We build and sell ready-made racing drones to club pilots, who bring their own battery, radio receiver and handset.
We need a 5-inch FPV racing quadcopter of the 220 mm class, flown through a live picture from its nose.

1. Volume is 3,000 a year. Parts and assembly should cost us no more than 100 dollars each.
2. The class fixes the motor-to-motor diagonal at 220 mm and the propellers at 5 inches.
3. Without battery it weighs 400 g at most.
4. It carries the pilot's four-cell battery (14.8 V nominal, 16.8 V full, about 170 g, XT60 plug) and a 130 g action camera. With both aboard, full thrust is at least six times the total weight.
5. Pilots fly nose-down by up to 45 degrees. The forward view must be adjustable by hand from level to 45 degrees up, and must stay put through a 20 g knock.
6. The picture goes out on analogue 5.8 GHz at up to 600 mW. Pilots change antennas, so the antenna connection is SMA.
7. Pilots also fit boards and motors from other suppliers. Boards use four M3 holes on a 30.5 mm square; motor feet use four M3 holes on the 16 x 19 mm cross.
8. A hard landing puts about 100 N upward on one motor. Nothing should break. If an arm or propeller does break, the pilot changes it at the field with hand tools and without soldering.
9. It goes into a backpack compartment of 340 x 340 x 120 mm with propellers and antenna fitted.
10. It flies in dry weather, over grass and dust, in air up to 40 °C.
11. The pilot's receiver needs a plug-in connection and a place for its two wire aerials, away from the propellers.

# The design

**What full throttle asks**

I allow 390 g for the craft. With battery and action camera that makes 690 g, or 6.8 N. Six times that is 41 N, so each rotor must give at least 10.2 N. I aim for 13 N.

At 13 N a rotor the craft pulls nearly 8 g, so the 300 g of battery and camera press on their deck with at most 24 N. The other load is the hard landing: 100 N at a motor, 110 mm from the centre.

**How wide an X**

The diagonal and the propellers are given; the angle of the arms is mine. A square X puts each motor 77.8 mm forward and 77.8 mm aside. Camera, boards and capacitor in a row need a cage about 160 mm long, and the propellers turn at the height of its open sides. The nose standoffs would then stand 62 mm from the motor axes, inside the 63.4 mm radius of the propellers.

A shorter cage would mean stacking the parts higher. I turn the arms outward instead, to 53.5 degrees from the nose. The rotors stand 131 mm apart fore and aft and 177 mm across. The propellers clear the nose standoffs by 7 mm and each other by 4 mm. At 55 degrees the front and rear discs would touch, so there is little more to gain.

The craft then covers 275 x 304 mm with its antenna. It fits the backpack as it stands, so the arms need no folding joint.

**A flat frame with arms that come off**

A one-piece X plate has fewer screws, but one broken arm scraps it and everything must come off. I use four separate arms, 4 mm thick, held between a 2 mm bottom plate and a 1.5 mm clamp plate. Each has two M3 screws. One outline serves all corners, with two arms lying face down. Eight 30 mm aluminium standoffs carry the 2 mm top plate, so the 24 N comes to 3 N on each on average.

The hard landing decides the material. At the outer screw hole an arm has 11.4 mm of width left, a section modulus of 11.4 x 4² / 6 = 30 mm³. Full thrust gives 13 x 73 / 30 = 32 MPa, the hard landing about 240 MPa. Phenolic laminate is cheap, insulates and lets radio through, but it bears roughly 110 MPa, and an arm of it would break at about 45 N. Carbon-epoxy sheet bears some 500 MPa in bending, twice the 240, so the arms and the two plates that grip them are cut from it. The top plate and the camera plates carry little and stay phenolic. The arm is a quick spare in any case.

Carbon is dear, and it conducts and shades the aerials. A 0.3 mm PVC sheet, stuck to the bottom plate, insulates it under the boards and the receiver.

A 16 mm hook-and-loop strap round the top plate holds the battery. Closed loosely, it slides over the plate from the tail before the plate is fitted, and the pilot draws it tight over the battery. It sits just ahead of the two standoffs behind the boards, which keep it from sliding back. Full thrust on one side only rolls the craft with 26 N x 88 mm = 2.3 N m. Its moment of inertia is about 0.002 kg m², so it gains 1,150 rad/s², and the battery, some 30 mm above the axis, pulls sideways with 0.17 x 1,150 x 0.03 = 6 N. Drawn to 20 N, the strap presses the battery down with 40 N, and at a friction of 0.3 that holds 12 N.

**Motors that turn the propellers directly**

Full throttle takes about 0.17 N m at 28,000 rpm, or 500 W at each shaft. With 55 per cent of that going into lift, a 127 mm disc gives about 13 N. A motor wound for 1,800 rpm/V would run free at only 26,600 rpm on 14.8 V. I choose 2,400 rpm/V, which runs free at 35,500. Its torque constant is 60 / (2π x 2,400) = 0.004 N m/A, so the peak takes 42 A. The steady rating is 0.1 N m at 25 A.

The stator is bought: 22 mm across, 7 mm high, 12 teeth. Around it turn 14 magnets in a mild steel ring with a 1.3 mm wall. Half the flux of a 4.1 mm wide magnet, at about 1 T, puts some 1.6 T into that wall. The cap and base are aluminium 7075-T6, turned and milled. Three open windows in the cap and four ports in the base let air through. Seals would block it, so dust can get in too.

Two 4 x 9 x 4 bearings carry a 42CrMo4 shaft. Thrust passes through an M2 screw and washer into the lower bearing. The shaft slides in the bearings, so the bell lifts off once that screw is out.

The foot screws are M3 x 8 on 1 mm washers. They end flush with the 3 mm base; without the washers they would reach the coils.

**Propellers that tighten their own nuts**

The propellers are moulded in polycarbonate, two of each hand. Anticlockwise rotors have right-hand threads and clockwise ones left-hand threads, so drag tightens every nut.

**Sixty amps through a small stack**

The three boards sit on the 30.5 mm square at a pitch of 7.6 mm: speed controller below, flight controller in the middle, video transmitter on top. Side by side they would lengthen the cage. The flight controller hangs in silicone grommets to keep motor vibration from its inertial sensor.

Four motors at rated torque give 4 x 0.1 x 2,250 = 900 W at the shafts. With losses that is about 62 A from a full pack. Bursts reach 168 A. Two 14 AWG leads run to the XT60 plug, and a 1,000 µF capacitor lies behind the stack.

Three leads run from each motor along the top of its arm under a band of tape. The lower two boards are joined by an eight-wire harness. The receiver plugs into a four-way socket at the rear.

**A view that stays level**

The camera case hangs between two upright plates, 27.8 mm apart, on two M2 screws. A servo would add mass for something set once a day, so friction holds the tilt. With 100 N of clamp, four faces at about 1.9 mm radius and friction of 0.2 hold 0.15 N m. A 20 g knock on a 10 g camera, with its centre at most 6.5 mm off the pivot, asks no more than 0.013 N m.

At 45 degrees the lens rises above the top plate, so that plate is notched at the nose. The leads hang in a 38 mm loop, of which full tilt needs 31 mm.

**An antenna for nose-down flight**

The antenna leans back 40 degrees, so it stands nearly upright at racing pitch. One printed PA12 mount on the tail standoffs holds its SMA socket, a saddle for the battery leads and two grooved fins for the receiver's aerials. The fins stay about 8 mm clear of the propellers.

**What 3,000 a year pays for**

The flat frame parts are routed, with no tooling. The tail mount has fins, a leaning boss and sleeves in one piece, and printing avoids a complicated mould. Propellers, camera case and antenna cap earn their moulds. Standoffs, stators, bearings, magnets, lens and connectors are bought.

**Assembly and field repair**

Nuts and insulating sheet go onto the bottom plate first, then arms, clamp plate and standoffs. Motors follow, then the boards from the bottom up, the camera, tail mount, top plate with its strap, and antenna. Propellers go on last, after the electrical test.

To change an arm, the pilot takes off the motor's four screws and the tape, then the arm's two screws. The motor stays wired. One of the two screws also runs up through a corner of the board stack, whose nut and spacers have to be screwed on again.

**Check against the brief**

1. Cost: not costed; parts and assembly must be priced against the 100 dollars before tooling is ordered. Phenolic sheet where it can stay, one arm outline and bought stators serve it; the dearer carbon sheet counts against it.
2. Class: met, 220 mm diagonal and 127 mm propellers.
3. Mass: not shown. The pieces add up to about 374 g, 9 g of which is what carbon, at 1.6 g/cm³, weighs more than phenolic, and the leads to some 14 g. That makes 388 g. The 12 g left under the limit must still cover the chips on the boards, the action camera's mount and the lens guard, and may not be enough. All three have to be added up, and any excess cut out of the lightly loaded top and camera plates. To be weighed.
4. Thrust: 52 N against 6.8 N is about 7.6 to 1. To be tested. Carrying is met for the battery, by its strap, and missed for the action camera, which could fly off. The top plate gives about 115 mm of length between its nose and tail notches, of which a battery takes some 75. The camera plates below leave no way for a second strap at the nose, so the action camera needs a mount, which the model doesn't have yet. Before release its place, its tilt, its hold in a roll and its share of the 12 g left under the mass limit have to be worked out.
5. Tilt: met, 27 degrees down to 60 up. Holding is met by calculation. At 45 degrees the lens stands some 3.5 mm above the top plate, exposed in a roll-over. It needs a guard, which isn't drawn yet.
6. Picture: SMA met; 600 mW to be tested.
7. Fits: met for boards, with M3 holes on the 30.5 mm square, and for motors, with M3 slots from 8 to 9.5 mm radius for the 16 x 19 mm cross.
8. Hard landing: not shown yet. The arms come to 240 MPa against some 500, but that leaves out the stress peak at the edge of the screw hole. Behind them the bottom plate and the clamp plate take the bend on, at a slant to their weave. That peak and the plates' strength still have to be worked out before release. At full thrust an arm flexes about 0.4 mm; phenolic, a seventh as stiff, would flex nearly 3 mm. Field change without soldering: to be tried.
9. Backpack: met, 275 x 304 x 105 mm.
10. Heat and dust: to be tested. The speed controller's transistors alone lose about 9 W at 62 A. That current is also just above the plug's steady 60 A, and empties the pack in a minute and a half. If the plug runs too hot in that time, the speed controller must limit the current or a larger plug be agreed with the buyer.
11. Receiver: met, with socket and grooves. The range of its aerials and of the picture's antenna over the carbon is to be tested.

design.py (build123d, millimetres) builds the pieces and their assembly, and ends with product, the parts list, where each made piece names the folder of its shop programs. Its other words: bodies: what moves as one, the first standing still; joins: how the copies of a body hold; joints: a tree, each at 0 in the pose drawn; holds_by: the pair that keeps a setting, or hand, or load; cables: drawn only; order: each copy with the way it comes from, and how far; show: about six seconds of the product at work; in_place: wound, tied or threaded where it sits; carries: the load of its use; yearly: how many are made in a year; spec: the ratings, loads, sizes and flows of such a product; drives: what moves each axis; tools: tool points with their payload; balances: it walks, flies, swims or balances. Part 1 of 2:

FILE: design.py
from math import asin, atan2, cos, hypot, pi, radians, sin, sqrt, tan

from build123d import *


# ---------------------------------------------------------------- frame; +x is the nose
MOTOR_R, ARM_ANGLE = 110, 53.5
CLAMP_T, ARM_T, DECK_T, SIDE_T = 1.5, 4, 2, 2
POST_D, POST_H, POST_THREAD, POST_EDGE = 5, 30, 8, 0.2
PLAIN_END, KNURL_PITCH, KNURL_DEPTH = 3, 1, 0.15
BUTTON_H = 1.65
Z_CLAMP = BUTTON_H
Z_ARM = Z_CLAMP + CLAMP_T
Z_BOTTOM = Z_ARM + ARM_T
Z_DECK = Z_BOTTOM + DECK_T
Z_TOP = Z_DECK + POST_H
M3_HOLE, M2_HOLE, PRESS_NUT_HOLE, PRESS_NUT_H = 3.2, 2.2, 4.2, 1.5
NOSE_POST, MID_POST, TAIL_POST = (72, 15.75), (30, 17.5), (-72, 13)
POST_LOBE = 4.1
STACK = 30.5  # standard 30.5 x 30.5 M3 board pattern
ARM_SCREW_R = 37
CORNERS = [(1, -1), (-1, -1), (-1, 1), (1, 1)]  # front right, rear right, rear left, front left
POSTS = [(x, s * y) for x, y in (NOSE_POST, MID_POST, (-MID_POST[0], MID_POST[1]), TAIL_POST) for s in (-1, 1)]
STACK_HOLES = [(sx * STACK / 2, sy * STACK / 2) for sx, sy in CORNERS]
VENT_D, SLIT_W, SLIT_END = 4.5, 1.5, (30, 7.5)
VENTS = [(0, 10.2), (10, 10), (20, 9.3), SLIT_END, (40, 0)]
NOSE_HOLE_X, NOSE_HOLE_D = 68.3, 9.5
TAB_L, TAB_X, TAB_PLAY, DOGBONE_D, TAB_RELIEF, TAB_LEAD_IN = 5, 12.75, 0.25, 1.2, 0.8, 0.6
ARM_EYE_X, ARM_EYE_D, ARM_SHAFT_HOLE, CLAMP_HOLE = 123.5, 3.5, 7, 12
FOOT_WASHER_T = 1  # keeps the screws' tips off the coils
FOOT_R = (8, 9.5)  # standard 16 x 19 M3 motor foot
TAPE_R, TAPE_W, TAPE_T = 56, 10, 0.3
STRAP_X, STRAP_W, STRAP_T, STRAP_HALF = -16, 16, 2.4, 21.8  # half the width inside, which passes the plate's widest place
SHEET_T, SHEET_L, SHEET_W, SHEET_TAIL_X, SHEET_TAIL_W, SHEET_NUT_HOLE = 0.3, 42, 40, -67, 24, 7

# ---------------------------------------------------------------- motor; z = 0 is the face that bears on the arm
BASE_D, BASE_H, BASE_CHAMFER = 26.8, 3, 1.1
NOTCH_R, NOTCH_D, NOTCH_H = 12, 10.6, 2.2
PORT_R, PORT_L, PORT_W = 9.5, 8, 4  # cooling and lead ports
TUBE_D, TUBE_H, STEP_D = 10.96, 12.2, 12.4  # bearing tube
BEARING_BORE, BEARING_D, BEARING_W, BEARING_LOW, LAND_D = 4, 9, 4, 1.6, 7.8  # two 684 bearings
STATOR_D, STATOR_H, STATOR_BORE, STATOR_Z, TEETH = 22, 7, 11, 4.8, 12
YOKE_R, TOOTH_W, SHOE_R, SHOE_W = 6.9, 1.8, 10.05, 4.4
MAGNETS, MAGNET_ANGLE, MAGNET_Z, MAGNET_H, AIR_GAP = 14, 21, 4.6, 7.4, 0.25
BELL_D, RING_BORE, RING_Z, RING_H = 27.9, 25.3, 3.3, 9.7  # the ring's wall returns the magnets' flux
RIM_H, SPIGOT_H, MAGNET_PLAY = 0.5, 4, 0.5  # the spigot's lower 3 mm are teeth between the magnets, which have half a degree of play
RING_PRESS, SHAFT_PRESS, BEARING_PRESS, GLUE = 0.04, 0.01, 0.01, 0.02  # ring and shaft go in with retaining compound
CAP_INNER_R, CAP_HUB_R, CAP_UNDER, SEAT_Z, SEAT_D = 11.8, 6.2, 13.7, 17.3, 11.6
SPOKES, SPOKE_W, WINDOW_CORNER = 3, 4.4, 1.8
SHAFT_D, SHAFT_TOP, SHAFT_THREAD, END_FLOAT, END_THREAD = 5, 33.3, 10, 0.1, 5
SHOULDER_D, COLLAR_D, COLLAR_Z = 5.6, 7.6, TUBE_H + 0.4  # the shoulder bears on the inner ring, the collar takes the nut's clamp
JOURNAL_D = BEARING_BORE - 0.007  # g5: the bell slides in and out by hand, and only the outer rings are pressed
LEAD_PITCH, LEAD_TAIL_D, LEAD_Z, LEAD_SLEEVE = 1.9, 1, 1.15, (-14.3, 8)
SPLICE_PITCH, SPLICE_W, SPLICE_WALL = 2.5, 2.3, 0.3
SPOKE_ANGLES = [55, 112, 85, 85]

# ---------------------------------------------------------------- propeller; z = 0 is the hub's underside
HUB_D, HUB_H, HUB_BORE, HUB_DRAFT, BLADES = 13, 7.5, 5.1, 0.6, 3
POCKET_R, POCKET_W, POCKET_H, POCKET_ARC = 4.5, 1.3, 5, 60  # coring under the nut
# radius; leading edge y, z; trailing edge y, z; thickness. The first three rows flare the root into the hub.
BLADE = [(3.5, 4.6, 5.2, -5.2, 2.9, 4.8), (6.5, 3.8, 5.9, -5.3, 2.6, 3.9), (9, 4.1, 6.7, -6.0, 2.2, 3.0), (15, 5.6, 8.1, -7.6, 1.2, 2.3),
         (22, 6.8, 8.7, -7.8, 0.8, 2.0), (30, 7.2, 8.5, -6.8, 0.9, 1.8), (38, 6.8, 7.8, -5.6, 1.4, 1.7), (46, 5.9, 7.0, -4.7, 2.1, 1.5),
         (53, 4.8, 6.1, -4.3, 2.5, 1.4), (58, 3.3, 5.3, -4.2, 2.7, 1.3), (61.5, 0.8, 4.4, -4.2, 2.9, 1.2), (63.3, -2.2, 3.6, -4.2, 3.0, 1.1)]
CAMBER, TAIL_LAND = 0.04, 0.5
AEROFOIL = [(0.02, 0.45), (0.08, 0.78), (0.3, 1), (0.65, 0.87), (0.85, 0.55), (1, 0)]  # behind the round nose: share of the chord, share of the thickness
PROP_ANGLES = [90, -129.5, 106, 173]
NUT_H = 7.1

# ---------------------------------------------------------------- stack
BOARD_T, BOARD_W, BOARD_CORNER, STACK_WASHER_T, SPACER_H, EAR_SLOT = 1.6, 36, 2.5, 2, 5, 1.2
GROMMET_D, GROMMET_HOLE, FLANGE_T, FLANGE_SQUEEZE = 6, 4, 1, 0.15  # the flight controller touches nothing but its grommets
ESC_W, ESC_NOSE, VTX_WAIST = 39, 20, 11
ESC_TAB_L, ESC_TAB_W, POLE_SLOT_W, POLE_SLOT_L = 10, 22, 2, 6  # a slot parts the battery's two pads
Z_ESC = Z_DECK + PRESS_NUT_H + STACK_WASHER_T
Z_FC = Z_ESC + BOARD_T + SPACER_H + FLANGE_T
Z_VTX = Z_FC + BOARD_T + FLANGE_T + SPACER_H
PHASE_X, PHASE_Y = (10.6, 6.4, 2.2), 17.5
BATTERY_PAD, CAPACITOR_PAD = (-24.7, 5.5), (-25.5, 3.2)
CAPACITOR_D, CAPACITOR_L, CAPACITOR_X, CAPACITOR_PITCH = 10, 20, -35, 5
SOCKET_L, SOCKET_H, PLUG_OUT, PLUG_GRIP = 4.3, 2.9, 2, 0.03  # JST SH, 1 mm pitch
# ways, mouth's x and y, direction of the mouth
ESC_SOCKET, FC_SOCKET, VIDEO_SOCKET = (8, 19.3, 0, 0), (8, 17.3, -5.5, 0), (7, 17.3, 6, 0)
RECEIVER_SOCKET, VTX_SOCKET = (4, -17.3, -7, 180), (4, 17.3, -7, 0)
MMCX_AT, CAN_AT, CAN_SIZE = (-14.8, -7.5), (-0.5, 0), (21, 19, 2.6)
PHASE_WIRE, BATTERY_WIRE, SIGNAL_WIRE, COAX_WIRE = 1.7, 3.5, 0.8, 1.8

# ---------------------------------------------------------------- camera; z is the optical axis, from the pivot
CAMERA_X, PIVOT_RISE, CAMERA_TILT = 51, 0.5, 3
Z_CAMERA = Z_DECK + POST_H / 2 + PIVOT_RISE
CASE_W, CASE_WALL, CASE_CORNER, CASE_BACK, CASE_FRONT, CASE_DRAFT = 22, 1.5, 3, -7, 14, 0.8
SHOULDER_BLEND, SNOUT_BLEND = 2, 4
PIVOT_D, PIVOT_Y, INSERT_D, INSERT_L, WASHER_T = 6.5, 13.9, 3, 4, 0.3  # a boss with a brass insert meets each plate
SIDE_Y = PIVOT_Y + SIDE_T / 2
SNOUT_D, LENS_THREAD, LENS_D, LENS_FRONT = 15, 12, 14.5, 21.6  # M12 x 0.5 lens mount
SENSOR_Z, SENSOR_T, SENSOR_W, SENSOR_SCREW, SENSOR_POST = -3.5, 1, 18.4, 7.3, 4
BACK_T, BACK_PILOT, BACK_HOLE = 1.5, 1.45, 1.9
BACK_Z = CASE_BACK - 0.2  # clear of the rim, so that the screws always clamp the sensor board
TILT_SLOT_R, TILT_SLOT_W, TILT_SLOT = 6.5, 2, (35, 62)

# ---------------------------------------------------------------- tail and antenna; z along the stem, from the plug's mouth
ANTENNA_AT, ANTENNA_LEAN = (-86.5, 0, 36.3), 40
SLEEVE_D, SLEEVE_BORE, SLEEVE_H = 8, 5.4, POST_H
CRUSH_D, CRUSH_RIB_D, CRUSH_LEAD_IN = 4.9, 1.2, 2  # three ribs in each sleeve grip the standoff
FIN_SPLAY, FIN_L, FIN_T, FIN_ROOT, FIN_TIP, FIN_GROOVE = 18, 33, 4, (6.5, 17.8), (8, 15), 1.8
SMA_D, SMA_HOLE, SMA_AF = 6.35, 6.6, 8  # SMA, 1/4-36 thread
PANEL_Z, PANEL_T, BOSS_D, BOSS_L = -2.3, 3, 12, 7
STEM_D, STEM_TOP, STEM_SLEEVE_TOP = 2.2, 79.4, 60.2
DIELECTRIC_D, CORE_D, CORE_HOLE = 1.7, 0.5, 0.6  # RG405, stripped inside the head
DISC_T, DISC_D, GROUND_DISC_D, SMALL_DISC_D, DISC_HOLE, DISC_PLAY = 1, 19.6, 20.4, 11.8, 2.3, 0.1
DISC_Z = (64.4, 74.7, 77.9)
ANTENNA_CAP_D, ANTENNA_CAP_Z, ANTENNA_CAP_H, ANTENNA_CAP_WALL, CAP_DRAFT = 22, 74.3, 6.2, 1, 0.6
BEAD_D, BEAD_H, SOLDER_CONE_D, SOLDER_CONE_H = 22.8, 1.6, 3.5, 1.5
BRIDGE_T, BRIDGE_Z = 3, (14, 28)
TIE_AT, TIE_LEAN, TIE_W, TIE_T, LEAD_Y = (-63.5, 0, 32.4), 41, 2.5, 1, 1.8  # on the battery leads
SADDLE_T, SADDLE_W, SADDLE_SPAN = 3, 9.6, (-3.5, 9)
XT60_AT, XT60_ROLL, XT60_PITCH = (-102, 10.5, 43), 18, 7.2

UP = (Align.CENTER, Align.CENTER, Align.MIN)
DOWN = (Align.CENTER, Align.CENTER, Align.MAX)


# ================================================================ outlines
def belt(wheels):
    """The face inside a belt that runs anticlockwise round wheels (x, y, r); a negative r presses in from outside."""
    runs = []
    for (x0, y0, r0), (x1, y1, r1) in zip(wheels, wheels[1:] + wheels[:1]):
        way = atan2(y1 - y0, x1 - x0) - asin((r1 - r0) / hypot(x1 - x0, y1 - y0))
        runs.append(((x0 + r0 * sin(way), y0 - r0 * cos(way)), (x1 + r1 * sin(way), y1 - r1 * cos(way)), (cos(way), sin(way))))
    with BuildSketch(mode=Mode.PRIVATE) as sketch:
        with BuildLine():
            for (start, end, way), following in zip(runs, runs[1:] + runs[:1]):
                Line(start, end)
                TangentArc(end, following[0], tangent=way)
        make_face()
    return sketch.sketch


def both_sides(left):
    """The wheels of the left half, nose to tail, followed by those of the right half."""
    return left + [(x, -y, r) for x, y, r in reversed(left) if y]


def both_ends(front):
    """The wheels of the front left quarter, followed by those of the rear left one."""
    return front + [(-x, y, r) for x, y, r in reversed(front) if x]


def on_arm(along, across=0, corner=(1, 1)):
    """The place along an arm's axis and across it, toward the frame's y axis."""
    a = radians(ARM_ANGLE)
    return corner[0] * (along * cos(a) - across * sin(a)), corner[1] * (along * sin(a) + across * cos(a))


def turned(profile):
    """The section of a round piece, from points (r, z)."""
    with BuildSketch(Plane.XZ, mode=Mode.PRIVATE) as sketch:
        with BuildLine():
            Polyline(profile, close=True)
        make_face()
    return sketch.sketch


def hexagon(across_flats, z=0):
    with BuildSketch(Plane.XY.offset(z), mode=Mode.PRIVATE) as sketch:
        RegularPolygon(across_flats / 2, 6, major_radius=False)
    return sketch.sketch


def ring(outside, bore, height):
    with BuildPart() as part:
        Cylinder(outside / 2, height, align=UP)
        Hole(bore / 2)
    return part.part


ARM_SCREWS = [on_arm(ARM_SCREW_R, 0, corner) for corner in CORNERS]
TAB_SLOTS = [(CAMERA_X + sx * TAB_X, sy * SIDE_Y) for sx, sy in CORNERS]
DOGBONES = [(x + sx * (TAB_L + TAB_PLAY) / 2, y + sy * (SIDE_T + TAB_PLAY) / 2) for x, y in TAB_SLOTS for sx, sy in CORNERS]
VENT_HOLES = sorted({(sx * x, sy * y) for x, y in VENTS for sx, sy in CORNERS})
STACK_ON_ARM = (hypot(STACK, STACK) / 2 * cos(radians(45 - ARM_ANGLE)), hypot(STACK, STACK) / 2 * sin(radians(45 - ARM_ANGLE)))
FOOT_HOLES = [(sx * FOOT_R[sx != sy] * cos(pi / 4), sy * FOOT_R[sx != sy] * sin(pi / 4)) for sx, sy in CORNERS]

CAMERA_BAY = [(*NOSE_POST, POST_LOBE), (68, 21.8, -3), (61.5, 15.7, 3), (56.5, 20.9, -4), (45.5, 20.9, -4), (40.5, 15.7, 3), (35.9, 21.7, -3)]
TAIL_BAY = [(-36.6, 20.3, -3), (-65.6, 16.9, -3), (*TAIL_POST, POST_LOBE)]
ARM_LOBE = [(*on_arm(39.5, -3.4), 4), (*on_arm(39.5, 3.4), 4)]
TOP_OUTLINE = both_sides([(59, 0, -8.7), (70.5, 13.7, 5), *CAMERA_BAY, *both_ends([(*MID_POST, POST_LOBE), (0, 97.3, -80)]),
                          *TAIL_BAY, (-69.5, 0, -5)])
BOTTOM_OUTLINE = both_sides([(77.3, 2.3, 4), (80.3, 12.3, -4.3), *CAMERA_BAY, *both_ends([(*MID_POST, POST_LOBE), (30.2, 23.8, -2), *ARM_LOBE, (0, 26, -5.5)]),
                             *TAIL_BAY, (-79.5, 9.6, -3), (-77, 2.3, 3.5)])
CLAMP_OUTLINE = both_sides(both_ends([(21, 0, -7), *ARM_LOBE, (0, 26, -6)]))  # between the arms at nose and tail
ARM_FLANK = [(122.5, 0, 6), (124, 9.3, -2.5), (116.7, 6.7, 5), (110, 16.5, -6), (103.3, 6.7, 5), (88.5, 20.3, -14), (70, 205.5, -200)]
ARM_ROOT = [(12.8, 8, 1), (5.2, 2.4, 1), (5.2, -5, 1), (7.4, -8, 1)]  # the four roots lie 0.3 apart
ARM_OUTLINE = ARM_FLANK + ARM_ROOT + [(x, -y, r) for x, y, r in reversed(ARM_FLANK[1:])]
EYE_WINDOW = [(-61.6, 8.4, 0.9), (-56, 5, 3), (-48.5, 4.7, 2.8), (-57, -10.4, 20)]
CENTRE_SLOT = both_sides([(16.2, 0, 1.9), (0, -97, 100), (-16.2, 0, 1.9)])
TAB_END, TAB_START, SIDE_EDGE = TAB_X + TAB_L / 2, TAB_X - TAB_L / 2, POST_H / 2
SIDE_OUTLINE = both_sides(both_ends([
    (12.5, 1.8, -3), (10, 13, 8), (17.4, SIDE_EDGE - 0.55, 0.55), (TAB_END + TAB_RELIEF, SIDE_EDGE, -TAB_RELIEF),
    *((x, SIDE_EDGE + DECK_T - TAB_LEAD_IN, TAB_LEAD_IN) for x in (TAB_END - TAB_LEAD_IN, TAB_START + TAB_LEAD_IN)),
    (TAB_START - TAB_RELIEF, SIDE_EDGE, -TAB_RELIEF), (8.2, SIDE_EDGE - 0.4, 0.4), (5.2, SIDE_EDGE - 1, 1), (0, 19, -6)]))


# ================================================================ frame
def tab_slots():
    with BuildSketch(mode=Mode.PRIVATE) as sketch:
        with Locations(TAB_SLOTS):
            Rectangle(TAB_L + TAB_PLAY, SIDE_T + TAB_PLAY)
        with Locations(DOGBONES):
            Circle(DOGBONE_D / 2)
    return sketch.sketch


def make_top_plate():
    with BuildPart() as part:
        extrude(belt(TOP_OUTLINE), DECK_T)
        window = belt(EYE_WINDOW)
        for opening in (window, mirror(window, Plane.XZ, mode=Mode.PRIVATE), belt(CENTRE_SLOT), tab_slots()):
            extrude(opening, DECK_T, both=True, mode=Mode.SUBTRACT)
        with GridLocations(2 * SLIT_END[0], 0, 2, 1):
            Box(SLIT_W, 2 * SLIT_END[1], DECK_T, align=UP, mode=Mode.SUBTRACT)
        with Locations(VENT_HOLES):
            Hole(VENT_D / 2)
        with Locations(POSTS):
            Hole(M3_HOLE / 2)
    return part.part


def make_bottom_plate():
    with BuildPart() as part:
        extrude(belt(BOTTOM_OUTLINE), DECK_T)
        extrude(tab_slots(), DECK_T, mode=Mode.SUBTRACT)
        with Locations((NOSE_HOLE_X, 0)):
            Hole(NOSE_HOLE_D / 2)
        with Locations(POSTS):
            Hole(M3_HOLE / 2)
        with Locations(ARM_SCREWS + STACK_HOLES):
            Hole(PRESS_NUT_HOLE / 2)
    return part.part


def make_clamp_plate():
    with BuildPart() as part:
        extrude(belt(CLAMP_OUTLINE), CLAMP_T)
        Hole(CLAMP_HOLE / 2)
        with Locations(ARM_SCREWS + STACK_HOLES):
            Hole(M3_HOLE / 2)
    return part.part


def motor_slots():
    with BuildSketch(mode=Mode.PRIVATE) as sketch:
        with Locations((MOTOR_R, 0)), PolarLocations(sum(FOOT_R) / 2, 4, 45):
            SlotCenterToCenter(FOOT_R[1] - FOOT_R[0], M3_HOLE)
    return sketch.sketch


def make_arm():
    """One arm serves all four corners: two lie face down."""
    with BuildPart() as part:
        extrude(belt(ARM_OUTLINE), ARM_T)
        extrude(motor_slots(), ARM_T, mode=Mode.SUBTRACT)
        with Locations((MOTOR_R, 0)):
            Hole(ARM_SHAFT_HOLE / 2)
        with Locations((ARM_EYE_X, 0)):
            Hole(ARM_EYE_D / 2)
        with Locations((ARM_SCREW_R, 0), STACK_ON_ARM):
            Hole(M3_HOLE / 2)
    return part.part


def tilt_slots():
    with BuildSketch(mode=Mode.PRIVATE) as sketch:
        for turn in (0, 180):
            with BuildLine(mode=Mode.PRIVATE):
                arc = CenterArc((0, PIVOT_RISE), TILT_SLOT_R, TILT_SLOT[0] + turn, TILT_SLOT[1])
            SlotArc(arc, TILT_SLOT_W)
    return sketch.sketch


def make_camera_plate():
    with BuildPart() as part:
        extrude(belt(SIDE_OUTLINE), SIDE_T)
        extrude(tilt_slots(), SIDE_T, both=True, mode=Mode.SUBTRACT)
        with Locations((0, PIVOT_RISE)):
            Hole(M2_HOLE / 2)
    return part.part


def make_standoff():
    """M3 in both ends; the diamond knurl between them is drawn as rings"""
    r, rings = POST_D / 2, round((POST_H - 2 * PLAIN_END) / KNURL_PITCH)
    knurl = [(r - deep, PLAIN_END + (k + share) * KNURL_PITCH) for k in range(rings) for deep, share in ((0, 0.25), (KNURL_DEPTH, 0.5), (0, 0.75))]
    with BuildPart() as part:
        revolve(turned([(0, 0), (r - POST_EDGE, 0), (r, POST_EDGE), *knurl, (r, POST_H - POST_EDGE), (r - POST_EDGE, POST_H), (0, POST_H)]), Axis.Z)
        for face in (Plane.XY.offset(POST_H), Plane.XY.reverse()):
            with Locations(face):
                Cylinder(1.5, POST_THREAD, align=DOWN, mode=Mode.SUBTRACT)
                Cylinder(1.25, POST_THREAD + 2, align=DOWN, mode=Mode.SUBTRACT)
    return part.part


TAIL = Pos(TAIL_POST[0], 0, Z_DECK)
ANTENNA = Pos(ANTENNA_AT) * Rot(0, -ANTENNA_LEAN, 0)
TIE = Pos(TIE_AT) * Rot(0, -TIE_LEAN, 0)
BUNDLE_W = 2 * LEAD_Y + BATTERY_WIRE + 0.1


def make_tail_mount():
    """Pushed over the tail standoffs and nipped between the decks. It carries the antenna's socket, a saddle for the battery leads, and two grooved fins for the receiver's aerials."""
    stem, leads = Plane(TAIL.inverse() * ANTENNA), Plane(TAIL.inverse() * TIE)
    with BuildPart() as part:
        with Locations((0, TAIL_POST[1])):
            Cylinder(SLEEVE_D / 2, SLEEVE_H, align=UP)
        fin = Plane((0, TAIL_POST[1], 0), x_dir=(-cos(radians(FIN_SPLAY)), sin(radians(FIN_SPLAY)), 0), z_dir=(sin(radians(FIN_SPLAY)), cos(radians(FIN_SPLAY)), 0))
        with BuildSketch(fin) as side:
            Polygon((0, FIN_ROOT[0]), (FIN_L, FIN_TIP[0]), (FIN_L, FIN_TIP[1]), (0, FIN_ROOT[1]), align=None)
            fillet(side.vertices().group_by(Axis.X)[-1], 2)
        extrude(amount=FIN_T / 2, both=True)
        with BuildSketch(fin):
            Polygon((5, FIN_ROOT[1] - 2.2), (FIN_L + 1, FIN_TIP[1] - 1.8), (FIN_L + 1, FIN_ROOT[1]), (5, FIN_ROOT[1]), align=None)
        extrude(amount=FIN_GROOVE / 2, both=True, mode=Mode.SUBTRACT)
        with BuildSketch(Plane.XY.offset(18)):  # web from sleeve to boss
            Polygon((0, TAIL_POST[1] - 1.5), (-1.5, TAIL_POST[1] + 1), (-10.5, 3.5), (-7.5, 2.5), align=None)
        extrude(amount=7)
        mirror(about=Plane.XZ)
        with Locations((0, 0, BRIDGE_Z[0])):
            Box(BRIDGE_T, 2 * TAIL_POST[1], BRIDGE_Z[1] - BRIDGE_Z[0], align=UP)
        with Locations(leads), Locations((-(BATTERY_WIRE + SADDLE_T) / 2 - 0.05, 0, 0)):
            with Locations((0, 0, SADDLE_SPAN[0])):
                Box(SADDLE_T, SADDLE_W, SADDLE_SPAN[1] - SADDLE_SPAN[0], align=UP)
            with GridLocations(0, BUNDLE_W + 2, 1, 2):
                Box(SADDLE_T, 2, TIE_W + 0.4, mode=Mode.SUBTRACT)
        with Locations(stem.offset(PANEL_Z)):
            Cylinder(BOSS_D / 2, BOSS_L, align=DOWN)
            Cylinder(BOSS_D / 2, 6, align=UP, mode=Mode.SUBTRACT)
            Cylinder(SMA_HOLE / 2, BOSS_L, align=DOWN, mode=Mode.SUBTRACT)
        extrude(stem * hexagon(SMA_AF + 0.4, PANEL_Z - PANEL_T), -25, mode=Mode.SUBTRACT)
        with GridLocations(0, 2 * TAIL_POST[1], 1, 2):
            Cylinder(SLEEVE_BORE / 2, SLEEVE_H, align=UP, mode=Mode.SUBTRACT)
            with PolarLocations((CRUSH_D + CRUSH_RIB_D) / 2, 3), Locations((0, 0, CRUSH_LEAD_IN)):
                Cylinder(CRUSH_RIB_D / 2, SLEEVE_H - CRUSH_LEAD_IN, align=UP)
                Cone(CRUSH_RIB_D / 4, CRUSH_RIB_D / 2, CRUSH_LEAD_IN, align=DOWN)
    return part.part


# ================================================================ motor
LEAD_IN = 0.3
BASE_OUTSIDE = [(TUBE_D / 2 - LEAD_IN, TUBE_H), (TUBE_D / 2, TUBE_H - LEAD_IN), (TUBE_D / 2, STATOR_Z), (STEP_D / 2, STATOR_Z), (STEP_D / 2, BASE_H),
                (BASE_D / 2, BASE_H), (BASE_D / 2, BASE_CHAMFER), (BASE_D / 2 - BASE_CHAMFER, 0)]
SEAT_R = (BEARING_D - BEARING_PRESS) / 2
LOWER_SEAT = [(SEAT_R + LEAD_IN, 0), (SEAT_R, LEAD_IN), (SEAT_R, BEARING_LOW + BEARING_W), (LAND_D / 2, BEARING_LOW + BEARING_W)]
UPPER_SEAT = [(SEAT_R + LEAD_IN, TUBE_H), (SEAT_R, TUBE_H - LEAD_IN), (SEAT_R, TUBE_H - BEARING_W), (LAND_D / 2, TUBE_H - BEARING_W)]


def base_ports():
    with BuildSketch(mode=Mode.PRIVATE) as sketch:
        with PolarLocations(PORT_R, 4):
            SlotOverall(PORT_L, PORT_W, rotation=90)
    return sketch.sketch


def make_motor_base():
    with BuildPart() as part:
        revolve(turned(BASE_OUTSIDE + LOWER_SEAT + UPPER_SEAT[::-1]), Axis.Z)
        with PolarLocations(NOTCH_R, 4):
            Cylinder(NOTCH_D / 2, NOTCH_H, align=UP, mode=Mode.SUBTRACT)
        extrude(base_ports(), BASE_H, mode=Mode.SUBTRACT)
        with Locations(FOOT_HOLES):
            Cylinder(1.5, BASE_H, align=UP, mode=Mode.SUBTRACT)
    return part.part


def make_stator_core():
    """35 sheets of 0.2 mm, epoxy coated."""
    with BuildPart() as part:
        with BuildSketch(Plane.XY.offset(STATOR_Z)):
            Circle(YOKE_R)
            with PolarLocations(SHOE_R, TEETH):
                Rectangle(SHOE_R - YOKE_R + 0.5, TOOTH_W, align=(Align.MAX, Align.CENTER))
                Rectangle(2, SHOE_W, align=(Align.MIN, Align.CENTER))
            Circle(STATOR_D / 2, mode=Mode.INTERSECT)
            Circle(STATOR_BORE / 2, mode=Mode.SUBTRACT)
        extrude(amount=STATOR_H)
    return part.part


SPLICES = [(-PORT_R, k * SPLICE_PITCH) for k in (-1, 0, 1)]


def make_winding():
    """Twelve coils, the ring of wires that joins them, and three tails that go down through a port of the base."""
    middle = STATOR_Z + STATOR_H / 2
    with BuildPart() as coil:
        for radius, width, height in ((YOKE_R + 0.1, 3.3, 8.6), (8.8, 4.4, 9.6), (SHOE_R - 0.05, 4.2, 9.2)):
            with BuildSketch(Plane.YZ.offset(radius)), Locations((0, middle)):
                RectangleRounded(width, height, 1.5)
        loft(ruled=True)
        with Locations((0, 0, middle)):
            Box(STATOR_D, TOOTH_W, STATOR_H, mode=Mode.SUBTRACT)
    with BuildPart() as part:
        with PolarLocations(0, TEETH):
            add(coil.part)
        with Locations((0, 0, STATOR_Z - 1.1)):
            add(ring(20.4, 18.2, 0.7))
        with Locations([(x, y, LEAD_Z) for x, y in SPLICES]):
            Cylinder(LEAD_TAIL_D / 2, STATOR_Z - 0.7 - LEAD_Z, align=UP)
    return part.part


RING_TOP, MAGNET_TOP, SPIGOT_R = RING_Z + RING_H, MAGNET_Z + MAGNET_H, (RING_BORE + RING_PRESS) / 2
CAP_SPIGOT = [(SPIGOT_R - LEAD_IN, RING_TOP - SPIGOT_H), (SPIGOT_R, RING_TOP - SPIGOT_H + LEAD_IN), (SPIGOT_R, RING_TOP), (BELL_D / 2, RING_TOP)]
CAP_CROWN = [(SEAT_D / 2, SEAT_Z), (SEAT_D / 2 + 0.4, SEAT_Z - 0.4), (10.4, 15.2), (12.4, RING_TOP + RIM_H), (BELL_D / 2 - 0.2, RING_TOP + RIM_H), (BELL_D / 2, RING_TOP + RIM_H - 0.2)]
CAP_RECESS = [(CAP_INNER_R, RING_TOP - SPIGOT_H), (CAP_INNER_R, 12.7), (10.5, CAP_UNDER), (SHAFT_D / 2 + LEAD_IN, CAP_UNDER)]


def cap_windows():
    with BuildSketch(mode=Mode.PRIVATE) as sketch:
        Circle(CAP_INNER_R)
        Circle(CAP_HUB_R, mode=Mode.SUBTRACT)
        with PolarLocations(0, SPOKES):
            Rectangle(BELL_D, SPOKE_W, align=(Align.MIN, Align.CENTER), mode=Mode.SUBTRACT)
        fillet(sketch.vertices(), WINDOW_CORNER)
    return sketch.sketch


def magnet_pocket():
    """Runs through the spigot's wall; its flanks point at the axis."""
    slope = tan(radians(MAGNET_ANGLE + MAGNET_PLAY) / 2)
    inner, outer = CAP_INNER_R - 2.1, SPIGOT_R + 2.4
    with BuildSketch(mode=Mode.PRIVATE) as sketch:
        Polygon((inner, -inner * slope), (outer, -outer * slope), (outer, outer * slope), (inner, inner * slope), align=None)
        fillet(sketch.vertices(), 1.6)
    return sketch.sketch


def make_rotor_cap():
    """Its teeth space the magnets and key them. The finished bell is balanced to G6.3, 0.04 g mm, with putty under the crown."""
    with BuildPart() as part:
        revolve(turned(CAP_SPIGOT + CAP_CROWN[::-1] + [(SHAFT_D / 2, SEAT_Z), (SHAFT_D / 2, CAP_UNDER + LEAD_IN)] + CAP_RECESS[::-1]), Axis.Z)
        extrude(cap_windows(), SEAT_Z, mode=Mode.SUBTRACT)
        for k in range(MAGNETS):
            extrude(Rot(0, 0, k * 360 / MAGNETS) * magnet_pocket(), MAGNET_TOP, dir=(0, 0, 1), mode=Mode.SUBTRACT)
    return part.part


RING_EDGE = 0.2


def make_flux_ring():
    with BuildPart() as part:
        with Locations((0, 0, RING_Z)):
            Cylinder(BELL_D / 2, RING_H, align=UP)
        Hole(RING_BORE / 2)
        chamfer(part.edges().filter_by(GeomType.CIRCLE).group_by(Axis.Z)[-1], RING_EDGE)
    return part.part


def make_magnet():
    inner, outer = STATOR_D / 2 + AIR_GAP, RING_BORE / 2 - GLUE
    with BuildPart() as part:
        revolve(Rot(0, 0, -MAGNET_ANGLE / 2) * turned([(inner, MAGNET_Z), (outer, MAGNET_Z), (outer, MAGNET_TOP), (inner, MAGNET_TOP)]), Axis.Z, MAGNET_ANGLE)
    return part.part


SHAFT_END, THREAD_Z, SHAFT_SEAT_D = BEARING_LOW - END_FLOAT, SHAFT_TOP - SHAFT_THREAD, SHAFT_D + SHAFT_PRESS


def shaft():
    """Journal for the two bearings, collar, press seat for the cap, M5 thread; M2 in the lower end. Below the nut"""
    journal, seat, stud = JOURNAL_D / 2, SHAFT_SEAT_D / 2, SHAFT_D / 2
    with BuildPart() as part:
        revolve(turned([(0, SHAFT_END), (journal - 0.2, SHAFT_END), (journal, SHAFT_END + 0.2), (journal, TUBE_H), (SHOULDER_D / 2, TUBE_H), (SHOULDER_D / 2, COLLAR_Z),
                        (COLLAR_D / 2, COLLAR_Z), (COLLAR_D / 2, CAP_UNDER), (seat, CAP_UNDER), (seat, SEAT_Z - 0.3), (stud, SEAT_Z), (stud, SHAFT_TOP - 0.5), (stud - 0.5, SHAFT_TOP), (0, SHAFT_TOP)]), Axis.Z)
        with Locations((0, 0, SHAFT_END)):
            Cylinder(1, END_THREAD, align=UP, mode=Mode.SUBTRACT)
            Cylinder(0.8, END_THREAD + 1.5, align=UP, mode=Mode.SUBTRACT)
    return part.part


def make_shaft_right_hand():
    return shaft()


def make_shaft_left_hand():
    return shaft()


# ================================================================ propeller
def mean_line(row, hand, share):
    """The point of a blade's mean line at a share of the chord from the leading edge."""
    r, y0, z0, y1, z1, _ = row
    return Vector(r, hand * (y0 + (y1 - y0) * share), z0 + (z1 - z0) * share + 4 * CAMBER * (y0 - y1) * share * (1 - share))


def blade_section(row, hand):
    """One curve from the trailing edge over the back, round the nose and along the face."""
    stations = [(side, share, full) for side in (1, -1) for share, full in AEROFOIL[::-side]]
    stations.insert(len(AEROFOIL), (0, 0, 0))
    skin = [mean_line(row, hand, share) + (0, 0, side * (full * row[5] + (1 - full) * share * TAIL_LAND) / 2) for side, share, full in stations]
    return Face(Wire([Edge.make_spline(skin, parameters=[-side * sqrt(share) for side, share, _ in stations]), Edge.make_line(skin[-1], skin[0])]))


def propeller_blank(hand):
    """5 x 5 inch, three blades, before the hub is bored; hand 1 lifts when it turns anticlockwise from above."""
    sections = [blade_section(row, hand) for row in BLADE]
    with BuildPart() as blade:
        loft(sections)
    with BuildPart(mode=Mode.PRIVATE) as part:
        with BuildSketch():
            Circle(HUB_D / 2)
        extrude(amount=HUB_H, taper=HUB_DRAFT)
        with PolarLocations(0, BLADES):
            add(blade.part)
        with BuildSketch(Plane.XY.offset(HUB_H)):
            for k in range(BLADES):
                with BuildLine(mode=Mode.PRIVATE):
                    arc = CenterArc((0, 0), POCKET_R, (k + 0.5) * 360 / BLADES - POCKET_ARC / 2, POCKET_ARC)
                SlotArc(arc, POCKET_W)
        extrude(amount=-POCKET_H, taper=HUB_DRAFT, mode=Mode.SUBTRACT)
    return part.part


def propeller(hand):
    """The hub takes an M5 motor shaft."""
    blank = propeller_blank(hand)
    with BuildPart() as part:
        add(blank)
        Hole(HUB_BORE / 2)
    return part.part


def make_propeller_ccw():
    return propeller(1)


def make_propeller_cw():
    return propeller(-1)


# ================================================================ boards
def slotted(wheels, hole):
    """An outline whose four holes open to the corners."""
    with BuildSketch(mode=Mode.PRIVATE) as sketch:
        add(belt(wheels))
        with PolarLocations(hypot(STACK, STACK) / 2, 4, 45):
            Circle(hole / 2, mode=Mode.SUBTRACT)
            Rectangle(GROMMET_D, EAR_SLOT, align=(Align.MIN, Align.CENTER), mode=Mode.SUBTRACT)
    return sketch.sketch


BOARD_EDGE, ESC_TAIL = BOARD_W / 2 - BOARD_CORNER, -BOARD_W / 2 - ESC_TAB_L
ESC_OUTLINE = both_sides([(ESC_NOSE - 0.9, 6, 0.9), (BOARD_W / 2 + 1, 8, -1), (BOARD_EDGE, ESC_W / 2 - BOARD_CORNER, BOARD_CORNER), (-BOARD_EDGE, ESC_W / 2 - BOARD_CORNER, BOARD_CORNER),
                          (-BOARD_W / 2 - 1, ESC_TAB_W / 2 + 1, -1), (ESC_TAIL + 1, ESC_TAB_W / 2 - 1, 1), (ESC_TAIL + 0.5, POLE_SLOT_W / 2 + 0.5, 0.5),
                          (ESC_TAIL + POLE_SLOT_L, 0, -POLE_SLOT_W / 2)])
FC_OUTLINE = both_sides(both_ends([(BOARD_EDGE, BOARD_EDGE, BOARD_CORNER)]))
VTX_OUTLINE = both_sides(both_ends([(STACK / 2, STACK / 2, (BOARD_W - STACK) / 2), (9.5, VTX_WAIST + 2, -2)]))


def make_speed_controller():
    with BuildPart() as part:
        extrude(belt(ESC_OUTLINE), BOARD_T)
        with Locations(STACK_HOLES):
            Hole(M3_HOLE / 2)
    return part.part


def make_flight_controller():
    with BuildPart() as part:
        extrude(slotted(FC_OUTLINE, GROMMET_HOLE), BOARD_T)
    return part.part


def make_video_transmitter():
    with BuildPart() as part:
        extrude(slotted(VTX_OUTLINE, M3_HOLE), BOARD_T)
    return part.part


# ================================================================ camera
def case_body(inset, cone, blend=0):
    """A drafted square that runs out into a cone toward the lens."""
    with BuildPart(mode=Mode.PRIVATE) as body:
        with BuildSketch(Plane.XY.offset(CASE_BACK)):
            RectangleRounded(CASE_W - 2 * inset, CASE_W - 2 * inset, CASE_CORNER - inset)
        extrude(amount=CASE_FRONT - CASE_BACK, taper=CASE_DRAFT)
        revolve(turned([(0, CASE_BACK), (CASE_W, CASE_BACK), *cone, (0, cone[-1][1])]), Axis.Z, mode=Mode.INTERSECT)
        if blend:
            fillet(body.edges().filter_by(GeomType.CIRCLE).filter_by_position(Axis.Z, cone[1][1] - 0.01, cone[1][1] + 0.01), SNOUT_BLEND)
            fillet(body.faces().filter_by(GeomType.CONE).sort_by(SortBy.AREA)[-1].edges().filter_by(lambda edge: edge.geom_type not in (GeomType.LINE, GeomType.CIRCLE)), blend)
    return body.part


def case_hollow():
    return case_body(CASE_WALL, [(13.4, 1.5), (LENS_THREAD / 2 + 1.2, 9.8)])


def camera_shell():
    outside = case_body(0, [(15, 2), (SNOUT_D / 2 + 0.1, 12), (SNOUT_D / 2, CASE_FRONT)], SHOULDER_BLEND)
    with BuildPart() as part:
        add(outside)
        add(case_hollow(), mode=Mode.SUBTRACT)
        with BuildSketch(Plane.XY.offset(SENSOR_Z)), GridLocations(2 * SENSOR_SCREW + 2, 2 * SENSOR_SCREW + 2, 2, 2):
            RectangleRounded(SENSOR_POST + 2, SENSOR_POST + 2, SENSOR_POST / 2)
        extrude(amount=13.5, taper=-CASE_DRAFT)
        add(outside, mode=Mode.INTERSECT)
        with Locations((0, 0, SENSOR_Z)), GridLocations(2 * SENSOR_SCREW, 2 * SENSOR_SCREW, 2, 2):
            Cone(BACK_PILOT / 2, BACK_PILOT / 2 - 0.09, 8.5, align=UP, mode=Mode.SUBTRACT)
        with Locations(Plane.XZ.offset(PIVOT_Y), Plane.XZ.reverse().offset(PIVOT_Y)):
            Cone(PIVOT_D / 2 + 0.06, PIVOT_D / 2, PIVOT_Y - CASE_W / 2 + CASE_WALL / 2, align=DOWN)
            Cylinder(INSERT_D / 2, INSERT_L + 1, align=DOWN, mode=Mode.SUBTRACT)
    return part.part


def make_camera_case():
    with BuildPart() as part:
        add(camera_shell())
        Hole(LENS_THREAD / 2)
    return part.part


def make_camera_back():
    """Its four posts clamp the sensor board in the case"""
    with BuildPart() as part:
        with BuildSketch(Plane.XY.offset(BACK_Z)):
            RectangleRounded(CASE_W, CASE_W, CASE_CORNER)
        extrude(amount=-BACK_T, taper=CASE_DRAFT)
        with BuildSketch(Plane.XY.offset(BACK_Z)), GridLocations(2 * SENSOR_SCREW, 2 * SENSOR_SCREW, 2, 2):
            Circle(SENSOR_POST / 2)
        extrude(amount=SENSOR_Z - SENSOR_T - BACK_Z, taper=CASE_DRAFT)
        fillet([hole.edge() for hole in part.faces().filter_by(Plane.XY).sort_by(Axis.Z)[1].inner_wires()], 0.4)
        with GridLocations(2 * SENSOR_SCREW, 2 * SENSOR_SCREW, 2, 2):
            Hole(BACK_HOLE / 2, 20)
        with BuildSketch(Plane.XY.offset(BACK_Z)):
            RectangleRounded(4.5, 7, 0.8)
        extrude(amount=-BACK_T, taper=-CASE_DRAFT, mode=Mode.SUBTRACT)
    return part.part


def make_sensor_board():
    with BuildPart() as part:
        with BuildSketch(Plane.XY.offset(SENSOR_Z)):
            RectangleRounded(SENSOR_W, SENSOR_W, 1.5)
            with GridLocations(2 * SENSOR_SCREW, 2 * SENSOR_SCREW, 2, 2):
                Circle(BACK_HOLE / 2, mode=Mode.SUBTRACT)
        extrude(amount=-SENSOR_T)
        with Locations((0, 0, SENSOR_Z)):
            Box(8, 8, 1.2, align=UP)
        with Locations((0, 0, SENSOR_Z - SENSOR_T)):
            Box(3.4, 5.6, 4.6, align=DOWN)
    return part.part


LOCK_RING_H, GLASS_D, GLASS_Z = 1.8, 8.4, LENS_FRONT - 2.2


def make_lens():
    head = CASE_FRONT + LOCK_RING_H + 0.6
    with BuildPart() as part:
        revolve(turned([(3, 3.5), (LENS_THREAD / 2, 3.5), (LENS_THREAD / 2, head), (LENS_D / 2, head), (LENS_D / 2, LENS_FRONT - 1.8), (LENS_D / 2 - 0.5, LENS_FRONT),
                        (5.4, LENS_FRONT), (5.3, LENS_FRONT - 0.5), (GLASS_D / 2, LENS_FRONT - 0.8), (GLASS_D / 2, GLASS_Z), (3, GLASS_Z)]), Axis.Z)
        with Locations((0, 0, head)), PolarLocations(LENS_D / 2, 30):
            Box(0.5, 0.5, 1.4, rotation=(0, 0, 45), align=UP, mode=Mode.SUBTRACT)
    return part.part


def make_lens_glass():
    with BuildPart() as part:
        with BuildSketch(Plane.XZ):
            with BuildLine():
                Polyline((0, LENS_FRONT - 0.2), (0, 5), (3, 5), (3, GLASS_Z), (GLASS_D / 2, GLASS_Z), (GLASS_D / 2, LENS_FRONT - 0.9))
                TangentArc((0, LENS_FRONT - 0.2), (GLASS_D / 2, LENS_FRONT - 0.9), tangent=(1, 0))
            make_face()
        revolve(axis=Axis.Z)
    return part.part


def make_lock_ring():
    with BuildPart() as part:
        add(ring(SNOUT_D, LENS_THREAD, LOCK_RING_H))
        with PolarLocations(SNOUT_D / 2, 24):
            Box(0.6, 0.6, LOCK_RING_H, rotation=(0, 0, 45), align=UP, mode=Mode.SUBTRACT)
    return part.part


# ================================================================ antenna
def make_antenna_cap():
    """Two ledges space the ground disc and the driven disc, and both are glued in, so that a knock goes to the stem's shield and not to its core."""
    slope = tan(radians(CAP_DRAFT))
    outside, seat = ANTENNA_CAP_D / 2, (GROUND_DISC_D + DISC_PLAY) / 2
    inside, crown, ceiling = outside - ANTENNA_CAP_WALL, DISC_D / 2 - 0.5, ANTENNA_CAP_H - ANTENNA_CAP_WALL
    ground, driven = (z + DISC_T - ANTENNA_CAP_Z for z in DISC_Z[1:])
    with BuildPart() as part:
        revolve(turned([(0, ANTENNA_CAP_H), (0, ceiling), (crown, ceiling), (crown, driven), (inside - slope * driven, driven), (inside, ground), (seat, ground), (seat + slope * ground, 0),
                        (BEAD_D / 2, 0), (BEAD_D / 2 - slope * BEAD_H, BEAD_H), (outside, BEAD_H + 0.8), (outside - slope * ANTENNA_CAP_H, ANTENNA_CAP_H)]), Axis.Z)
        fillet(part.edges().filter_by(GeomType.CIRCLE).sort_by(Axis.Z)[-1], 1)
        fillet(part.edges().filter_by(GeomType.CIRCLE).filter_by_position(Axis.Z, ceiling - 0.01, ceiling + 0.01), 0.4)
    return part.part


def make_solder_cone():
    """Under a disc, round the stem's shield."""
    with BuildPart() as part:
        Cone(STEM_D / 2 + 0.1, SOLDER_CONE_D / 2, SOLDER_CONE_H, align=DOWN)
        Hole(STEM_D / 2)
    return part.part


def make_choke_disc():
    return ring(SMALL_DISC_D, DISC_HOLE, DISC_T)


def make_ground_disc():
    return ring(GROUND_DISC_D, DISC_HOLE, DISC_T)


def make_driven_disc():
    return ring(DISC_D, CORE_HOLE, DISC_T)


PLUG_NUT_H, PLUG_THREAD, FERRULE_D, FERRULE_TOP = 8.5, 4.5, 5, 13


def make_sma_plug():
    with BuildPart() as part:
        revolve(turned([(0, 0), (3.8, 0), (3.8, 1.5), (4.7, 2), (4.7, PLUG_NUT_H - 0.5), (3.8, PLUG_NUT_H), (0, PLUG_NUT_H)]), Axis.Z)
        extrude(hexagon(SMA_AF), PLUG_NUT_H, mode=Mode.INTERSECT)
        Cylinder(FERRULE_D / 2, FERRULE_TOP, align=UP)
        Cylinder(SMA_D / 2, PLUG_THREAD, align=UP, mode=Mode.SUBTRACT)
        with Locations((0, 0, PLUG_NUT_H)):
            Cylinder(STEM_D / 2, FERRULE_TOP, align=UP, mode=Mode.SUBTRACT)
    return part.part


def make_antenna_stem():
    """The shield ends just above the ground disc; the driven disc sits on the dielectric and meets the core alone."""
    with BuildPart() as part:
        with Locations((0, 0, PLUG_NUT_H)):
            for d, top in ((STEM_D, DISC_Z[1] + DISC_T + 0.3), (DIELECTRIC_D, DISC_Z[2]), (CORE_D, STEM_TOP)):
                Cylinder(d / 2, top - PLUG_NUT_H, align=UP)
    return part.part


def make_stem_sleeve():
    with BuildPart() as part:
        revolve(turned([(FERRULE_D / 2, PLUG_NUT_H), (3.2, PLUG_NUT_H), (3.2, FERRULE_TOP), (2.5, FERRULE_TOP + 3), (2.4, 25), (1.9, 25.6), (1.9, STEM_SLEEVE_TOP),
                        (STEM_D / 2, STEM_SLEEVE_TOP), (STEM_D / 2, FERRULE_TOP), (FERRULE_D / 2, FERRULE_TOP)]), Axis.Z)
    return part.part


JACK_END = PANEL_Z - PANEL_T - 8


def make_sma_socket():
    flange = PANEL_Z - PANEL_T
    with BuildPart() as part:
        revolve(turned([(0, JACK_END), (1.6, JACK_END), (1.6, flange - 2), (SMA_D / 2, flange - 2), (SMA_D / 2, PLUG_THREAD), (0, PLUG_THREAD)]), Axis.Z)
        extrude(hexagon(SMA_AF, flange), -2)
    return part.part

def nut(across_flats, thread, height):
    with BuildPart() as part:
        flat, corner = across_flats / 2, across_flats * 0.58
        revolve(turned([(thread / 2, 0), (flat, 0), (corner, 0.3), (corner, height - 0.3), (flat, height), (thread / 2, height)]), Axis.Z)
        extrude(hexagon(across_flats), height, mode=Mode.INTERSECT)
    return part.part


# ================================================================ fasteners and small bought parts
def screw(d, length, head_d, head_h, key, domed=True):
    with BuildPart() as part:
        with BuildSketch(Plane.XZ):
            with BuildLine():
                rim = (head_d / 2, 0.15 * head_h if domed else head_h - 0.2)
                top = (key * 0.62 if domed else head_d / 2 - 0.2, head_h)
                Polyline(top, (0, head_h), (0, -length), (0.38 * d, -length), (d / 2, 0.12 * d - length), (d / 2, 0), (head_d / 2, 0), rim)
                SagittaArc(rim, top, -0.08 * head_d if domed else -0.05)
            make_face()
        revolve(axis=Axis.Z)
        extrude(hexagon(key, head_h), -0.6 * head_h, mode=Mode.SUBTRACT)
    return part.part


def button_screw(length):
    return screw(3, length, 5.7, BUTTON_H, 2)


def make_press_nut():
    with BuildPart() as part:
        Cylinder(3.15, PRESS_NUT_H, align=UP)
        Cylinder(PRESS_NUT_HOLE / 2, 0.9, align=DOWN)
        Hole(1.5)
    return part.part


def make_insert():
    with BuildPart() as part:
        Cylinder(INSERT_D / 2, INSERT_L, align=DOWN)
        Hole(1)
    return part.part


def make_prop_nut():
    """DIN 6926 M5."""
    with BuildPart() as part:
        revolve(turned([(0, 0), (5.9, 0), (5.9, 1), (4, 1.9), (3.9, NUT_H), (0, NUT_H)]), Axis.Z)
        fillet(part.edges().filter_by(GeomType.CIRCLE).sort_by(Axis.Z)[-1], 0.9)
        add(nut(8, SHAFT_D, 5.2))
        Hole(SHAFT_D / 2)
    return part.part


def make_stack_spacer():
    with BuildPart() as part:
        extrude(hexagon(5.5), SPACER_H)
        Hole(1.5)
    return part.part


def make_grommet():
    """Its flanges are drawn free, and the spacers squeeze them; z = 0 is the board's underside."""
    free = FLANGE_T + FLANGE_SQUEEZE
    with BuildPart() as part:
        revolve(turned([(1.5, -free), (GROMMET_D / 2, -free), (GROMMET_D / 2, 0), (GROMMET_HOLE / 2, 0), (GROMMET_HOLE / 2, BOARD_T),
                        (GROMMET_D / 2, BOARD_T), (GROMMET_D / 2, BOARD_T + free), (1.5, BOARD_T + free)]), Axis.Z)
        fillet(part.edges().filter_by(GeomType.CIRCLE).group_by(SortBy.RADIUS)[-1], 0.3)
    return part.part


def make_tape_band():
    """Wrapped round an arm and its three leads; z = 0 is the arm's underside."""
    arm, leads = 6.3, LEAD_PITCH + PHASE_WIRE / 2
    with BuildPart() as part:
        for grow, mode in ((TAPE_T, Mode.ADD), (0, Mode.SUBTRACT)):
            for end in (-1, 1):
                half = arm - 0.24 - end * 0.29 + grow
                with BuildSketch(Plane.YZ.offset(TAPE_R + end * TAPE_W / 2)):
                    Polygon((-half, -grow), (half, -grow), (half, ARM_T + grow), (leads + grow / 2, ARM_T + PHASE_WIRE + 0.2 + grow),
                            (-leads - grow / 2, ARM_T + PHASE_WIRE + 0.2 + grow), (-half, ARM_T + grow), align=None)
            loft(mode=mode)
    return part.part


def make_battery_strap():
    """Hook-and-loop, closed loosely in two turns round the bare top plate, until the pilot draws it over the battery; z = 0 is the plate's underside."""
    with BuildPart() as part:
        for grow, mode in ((STRAP_T, Mode.ADD), (0, Mode.SUBTRACT)):
            with Locations((STRAP_X, 0, -grow)):
                Box(STRAP_W, 2 * (STRAP_HALF + grow), DECK_T + 2 * grow, align=UP, mode=mode)
    return part.part


def make_deck_sheet():
    """Insulates the carbon deck under the boards and the receiver; open round the press nuts and under the capacitor."""
    with BuildPart() as part:
        with BuildSketch():
            Rectangle(SHEET_L, SHEET_W)
            with Locations((SHEET_TAIL_X, 0)):
                Rectangle(-SHEET_TAIL_X, SHEET_TAIL_W, align=(Align.MIN, Align.CENTER))
            with Locations(STACK_HOLES):
                Circle(SHEET_NUT_HOLE / 2, mode=Mode.SUBTRACT)
            with Locations((CAPACITOR_X - CAPACITOR_L / 2, 0)):
                Rectangle(CAPACITOR_L + 1, 6, mode=Mode.SUBTRACT)
        extrude(amount=SHEET_T)
    return part.part


def make_cable_tie():
    """Drawn tight round the two battery leads and the saddle under them; z runs along the leads."""
    lead, under, side = BATTERY_WIRE / 2 + 0.05, -BATTERY_WIRE / 2 - 0.05 - SADDLE_T, BUNDLE_W / 2
    with BuildPart() as part:
        extrude(belt(both_sides([(0, LEAD_Y, lead + TIE_T), (under, side, TIE_T)])), TIE_W / 2, both=True)
        with Locations((-0.8, side + 0.5, 0)):
            Box(3.6, 3.6, TIE_W, align=(Align.CENTER, Align.MIN, Align.CENTER))
        extrude(belt(both_sides([(0, LEAD_Y, lead), (under + 0.05, side - 0.05, 0.05)])), TIE_W, both=True, mode=Mode.SUBTRACT)
    return part.part


def make_splice_sleeve():
    """Shrunk over the soldered splice of one tail and its lead, and bonded under the base, which takes the lead's pull"""
    height, length = 2 * (NOTCH_H - LEAD_Z), -LEAD_SLEEVE[0] - PORT_R - 0.2
    with BuildPart() as part:
        with BuildSketch(Plane.YZ.offset(-length)), Locations((0, LEAD_Z)):
            RectangleRounded(SPLICE_W, height, 0.6)
        extrude(amount=length + SPLICE_W / 2)
        with Locations((0, 0, LEAD_Z)):
            Cylinder(LEAD_TAIL_D / 2 + SPLICE_WALL, BASE_H + 0.4 - LEAD_Z, align=UP)
            Cylinder(LEAD_TAIL_D / 2, BASE_H, align=UP, mode=Mode.SUBTRACT)
        with BuildSketch(Plane.YZ.offset(-length)), Locations((0, LEAD_Z)):
            Circle(PHASE_WIRE / 2)
        extrude(amount=length, mode=Mode.SUBTRACT)
    return part.part


def make_lead_sleeve():
    bundle = 2 * SPLICE_PITCH + PHASE_WIRE
    with BuildPart() as part:
        with BuildSketch(Plane.YZ.offset(LEAD_SLEEVE[0])):
            RectangleRounded(bundle + 1, LEAD_Z + PHASE_WIRE / 2 + 0.6, 1, align=(Align.CENTER, Align.MIN))
            with Locations((0, LEAD_Z)):
                RectangleRounded(bundle + 0.1, PHASE_WIRE + 0.1, 0.8, mode=Mode.SUBTRACT)
        extrude(amount=-LEAD_SLEEVE[1])
    return part.part


def solder_joint(length, width, height):
    with BuildPart() as part:
        Box(length, width, height, align=UP)
        fillet(part.edges().filter_by_position(Axis.Z, 0.1, height), 0.42 * min(width, length))
    return part.part


def make_capacitor():
    """Lies along -x on the deck; its legs reach forward under the battery tab, and are sleeved as far as its edge. z = 0 is the deck."""
    with BuildPart() as part:
        with Locations(Plane((CAPACITOR_X, 0, CAPACITOR_D / 2), z_dir=(-1, 0, 0))):
            Cylinder(CAPACITOR_D / 2, CAPACITOR_L, align=UP)
        fillet(part.edges().filter_by(GeomType.CIRCLE), 0.7)
        low = Z_ESC - Z_DECK - 0.3
        for y in (-CAPACITOR_PITCH / 2, CAPACITOR_PITCH / 2):
            with BuildLine() as leg:
                FilletPolyline((CAPACITOR_X, y, CAPACITOR_D / 2), (CAPACITOR_X + 1.5, y, CAPACITOR_D / 2), (ESC_TAIL - 2, y, low), (ESC_TAIL - 0.3, y, low), radius=2)
            with BuildSketch(Plane(leg.line @ 0, z_dir=(1, 0, 0))):
                Circle(0.6)
            sweep()
            with BuildSketch(Plane(leg.line @ 1, z_dir=(1, 0, 0))):
                Circle(0.3)
            extrude(amount=CAPACITOR_PAD[0] + 1.5 - ESC_TAIL)
    return part.part


def socket(ways):
    """JST SH side-entry socket, its mouth at x = 0, facing +x."""
    with BuildPart() as part:
        Box(SOCKET_L, ways + 2, SOCKET_H, align=(Align.MAX, Align.CENTER, Align.MIN))
        with Locations((0, 0, SOCKET_H / 2)):
            Box(3, ways + 0.6, 1.9, align=(Align.MAX, Align.CENTER, Align.CENTER), mode=Mode.SUBTRACT)
    return part.part


def plug(ways):
    with BuildPart() as part:
        with Locations((0, 0, SOCKET_H / 2)):
            Box(3, ways + 0.6 + PLUG_GRIP, 1.9, align=(Align.MAX, Align.CENTER, Align.CENTER))
            Box(PLUG_OUT, ways + 1.8, 2.7, align=(Align.MIN, Align.CENTER, Align.CENTER))
    return part.part


MMCX_W, MMCX_L, MMCX_PLUG_L = 3.6, 5, 7


def make_mmcx_socket():
    with BuildPart() as part:
        Box(MMCX_L, MMCX_W, MMCX_W, align=UP)
        with Locations(Plane((-MMCX_L / 2, 0, MMCX_W / 2), z_dir=(1, 0, 0))):
            Cylinder(1.2, 2.7, align=UP, mode=Mode.SUBTRACT)
    return part.part


def make_mmcx_plug():
    with BuildPart() as part:
        with Locations(Plane((-MMCX_L / 2, 0, MMCX_W / 2), z_dir=(-1, 0, 0))):
            Cylinder(1.2, 2.7, align=DOWN)
            Cylinder(1.7, 3, align=UP)
            Cylinder(1.3, MMCX_PLUG_L, align=UP)
    return part.part


def make_shield_can():
    with BuildPart() as part:
        Box(*CAN_SIZE, align=UP)
        fillet(part.edges().filter_by_position(Axis.Z, 0.1, CAN_SIZE[2]), 0.4)
        Box(CAN_SIZE[0] - 0.4, CAN_SIZE[1] - 0.4, CAN_SIZE[2] - 0.2, align=UP, mode=Mode.SUBTRACT)
    return part.part


XT60_L, XT60_PIN_D, XT60_BOOT = 16, 3.5, 6


def make_xt60_body():
    """Its mouth faces +z; the chamfered side is the minus pole."""
    with BuildPart() as part:
        for half_w, half_h, start, mode in ((7.9, 4.1, 0, Mode.ADD), (6.9, 3.1, XT60_L / 2, Mode.SUBTRACT)):
            with BuildSketch(Plane.XY.offset(start)) as end:
                Rectangle(2 * half_h, 2 * half_w)
                chamfer(end.vertices().group_by(Axis.Y)[0], 0.6 * half_h)
                fillet(end.vertices(), 0.6)
            extrude(amount=XT60_L - start, mode=mode)
        with Locations((0, 0, 4)), GridLocations(8.2, 0, 2, 1):
            Box(1, 8, 4.5, mode=Mode.SUBTRACT)
        with GridLocations(0, XT60_PITCH, 1, 2):
            Hole(XT60_PIN_D / 2)
    return part.part


def make_xt60_pin():
    with BuildPart() as part:
        Cylinder(XT60_PIN_D / 2, XT60_L - 1.5, align=UP)
        Cylinder(2.1, 4, align=DOWN)
    return part.part
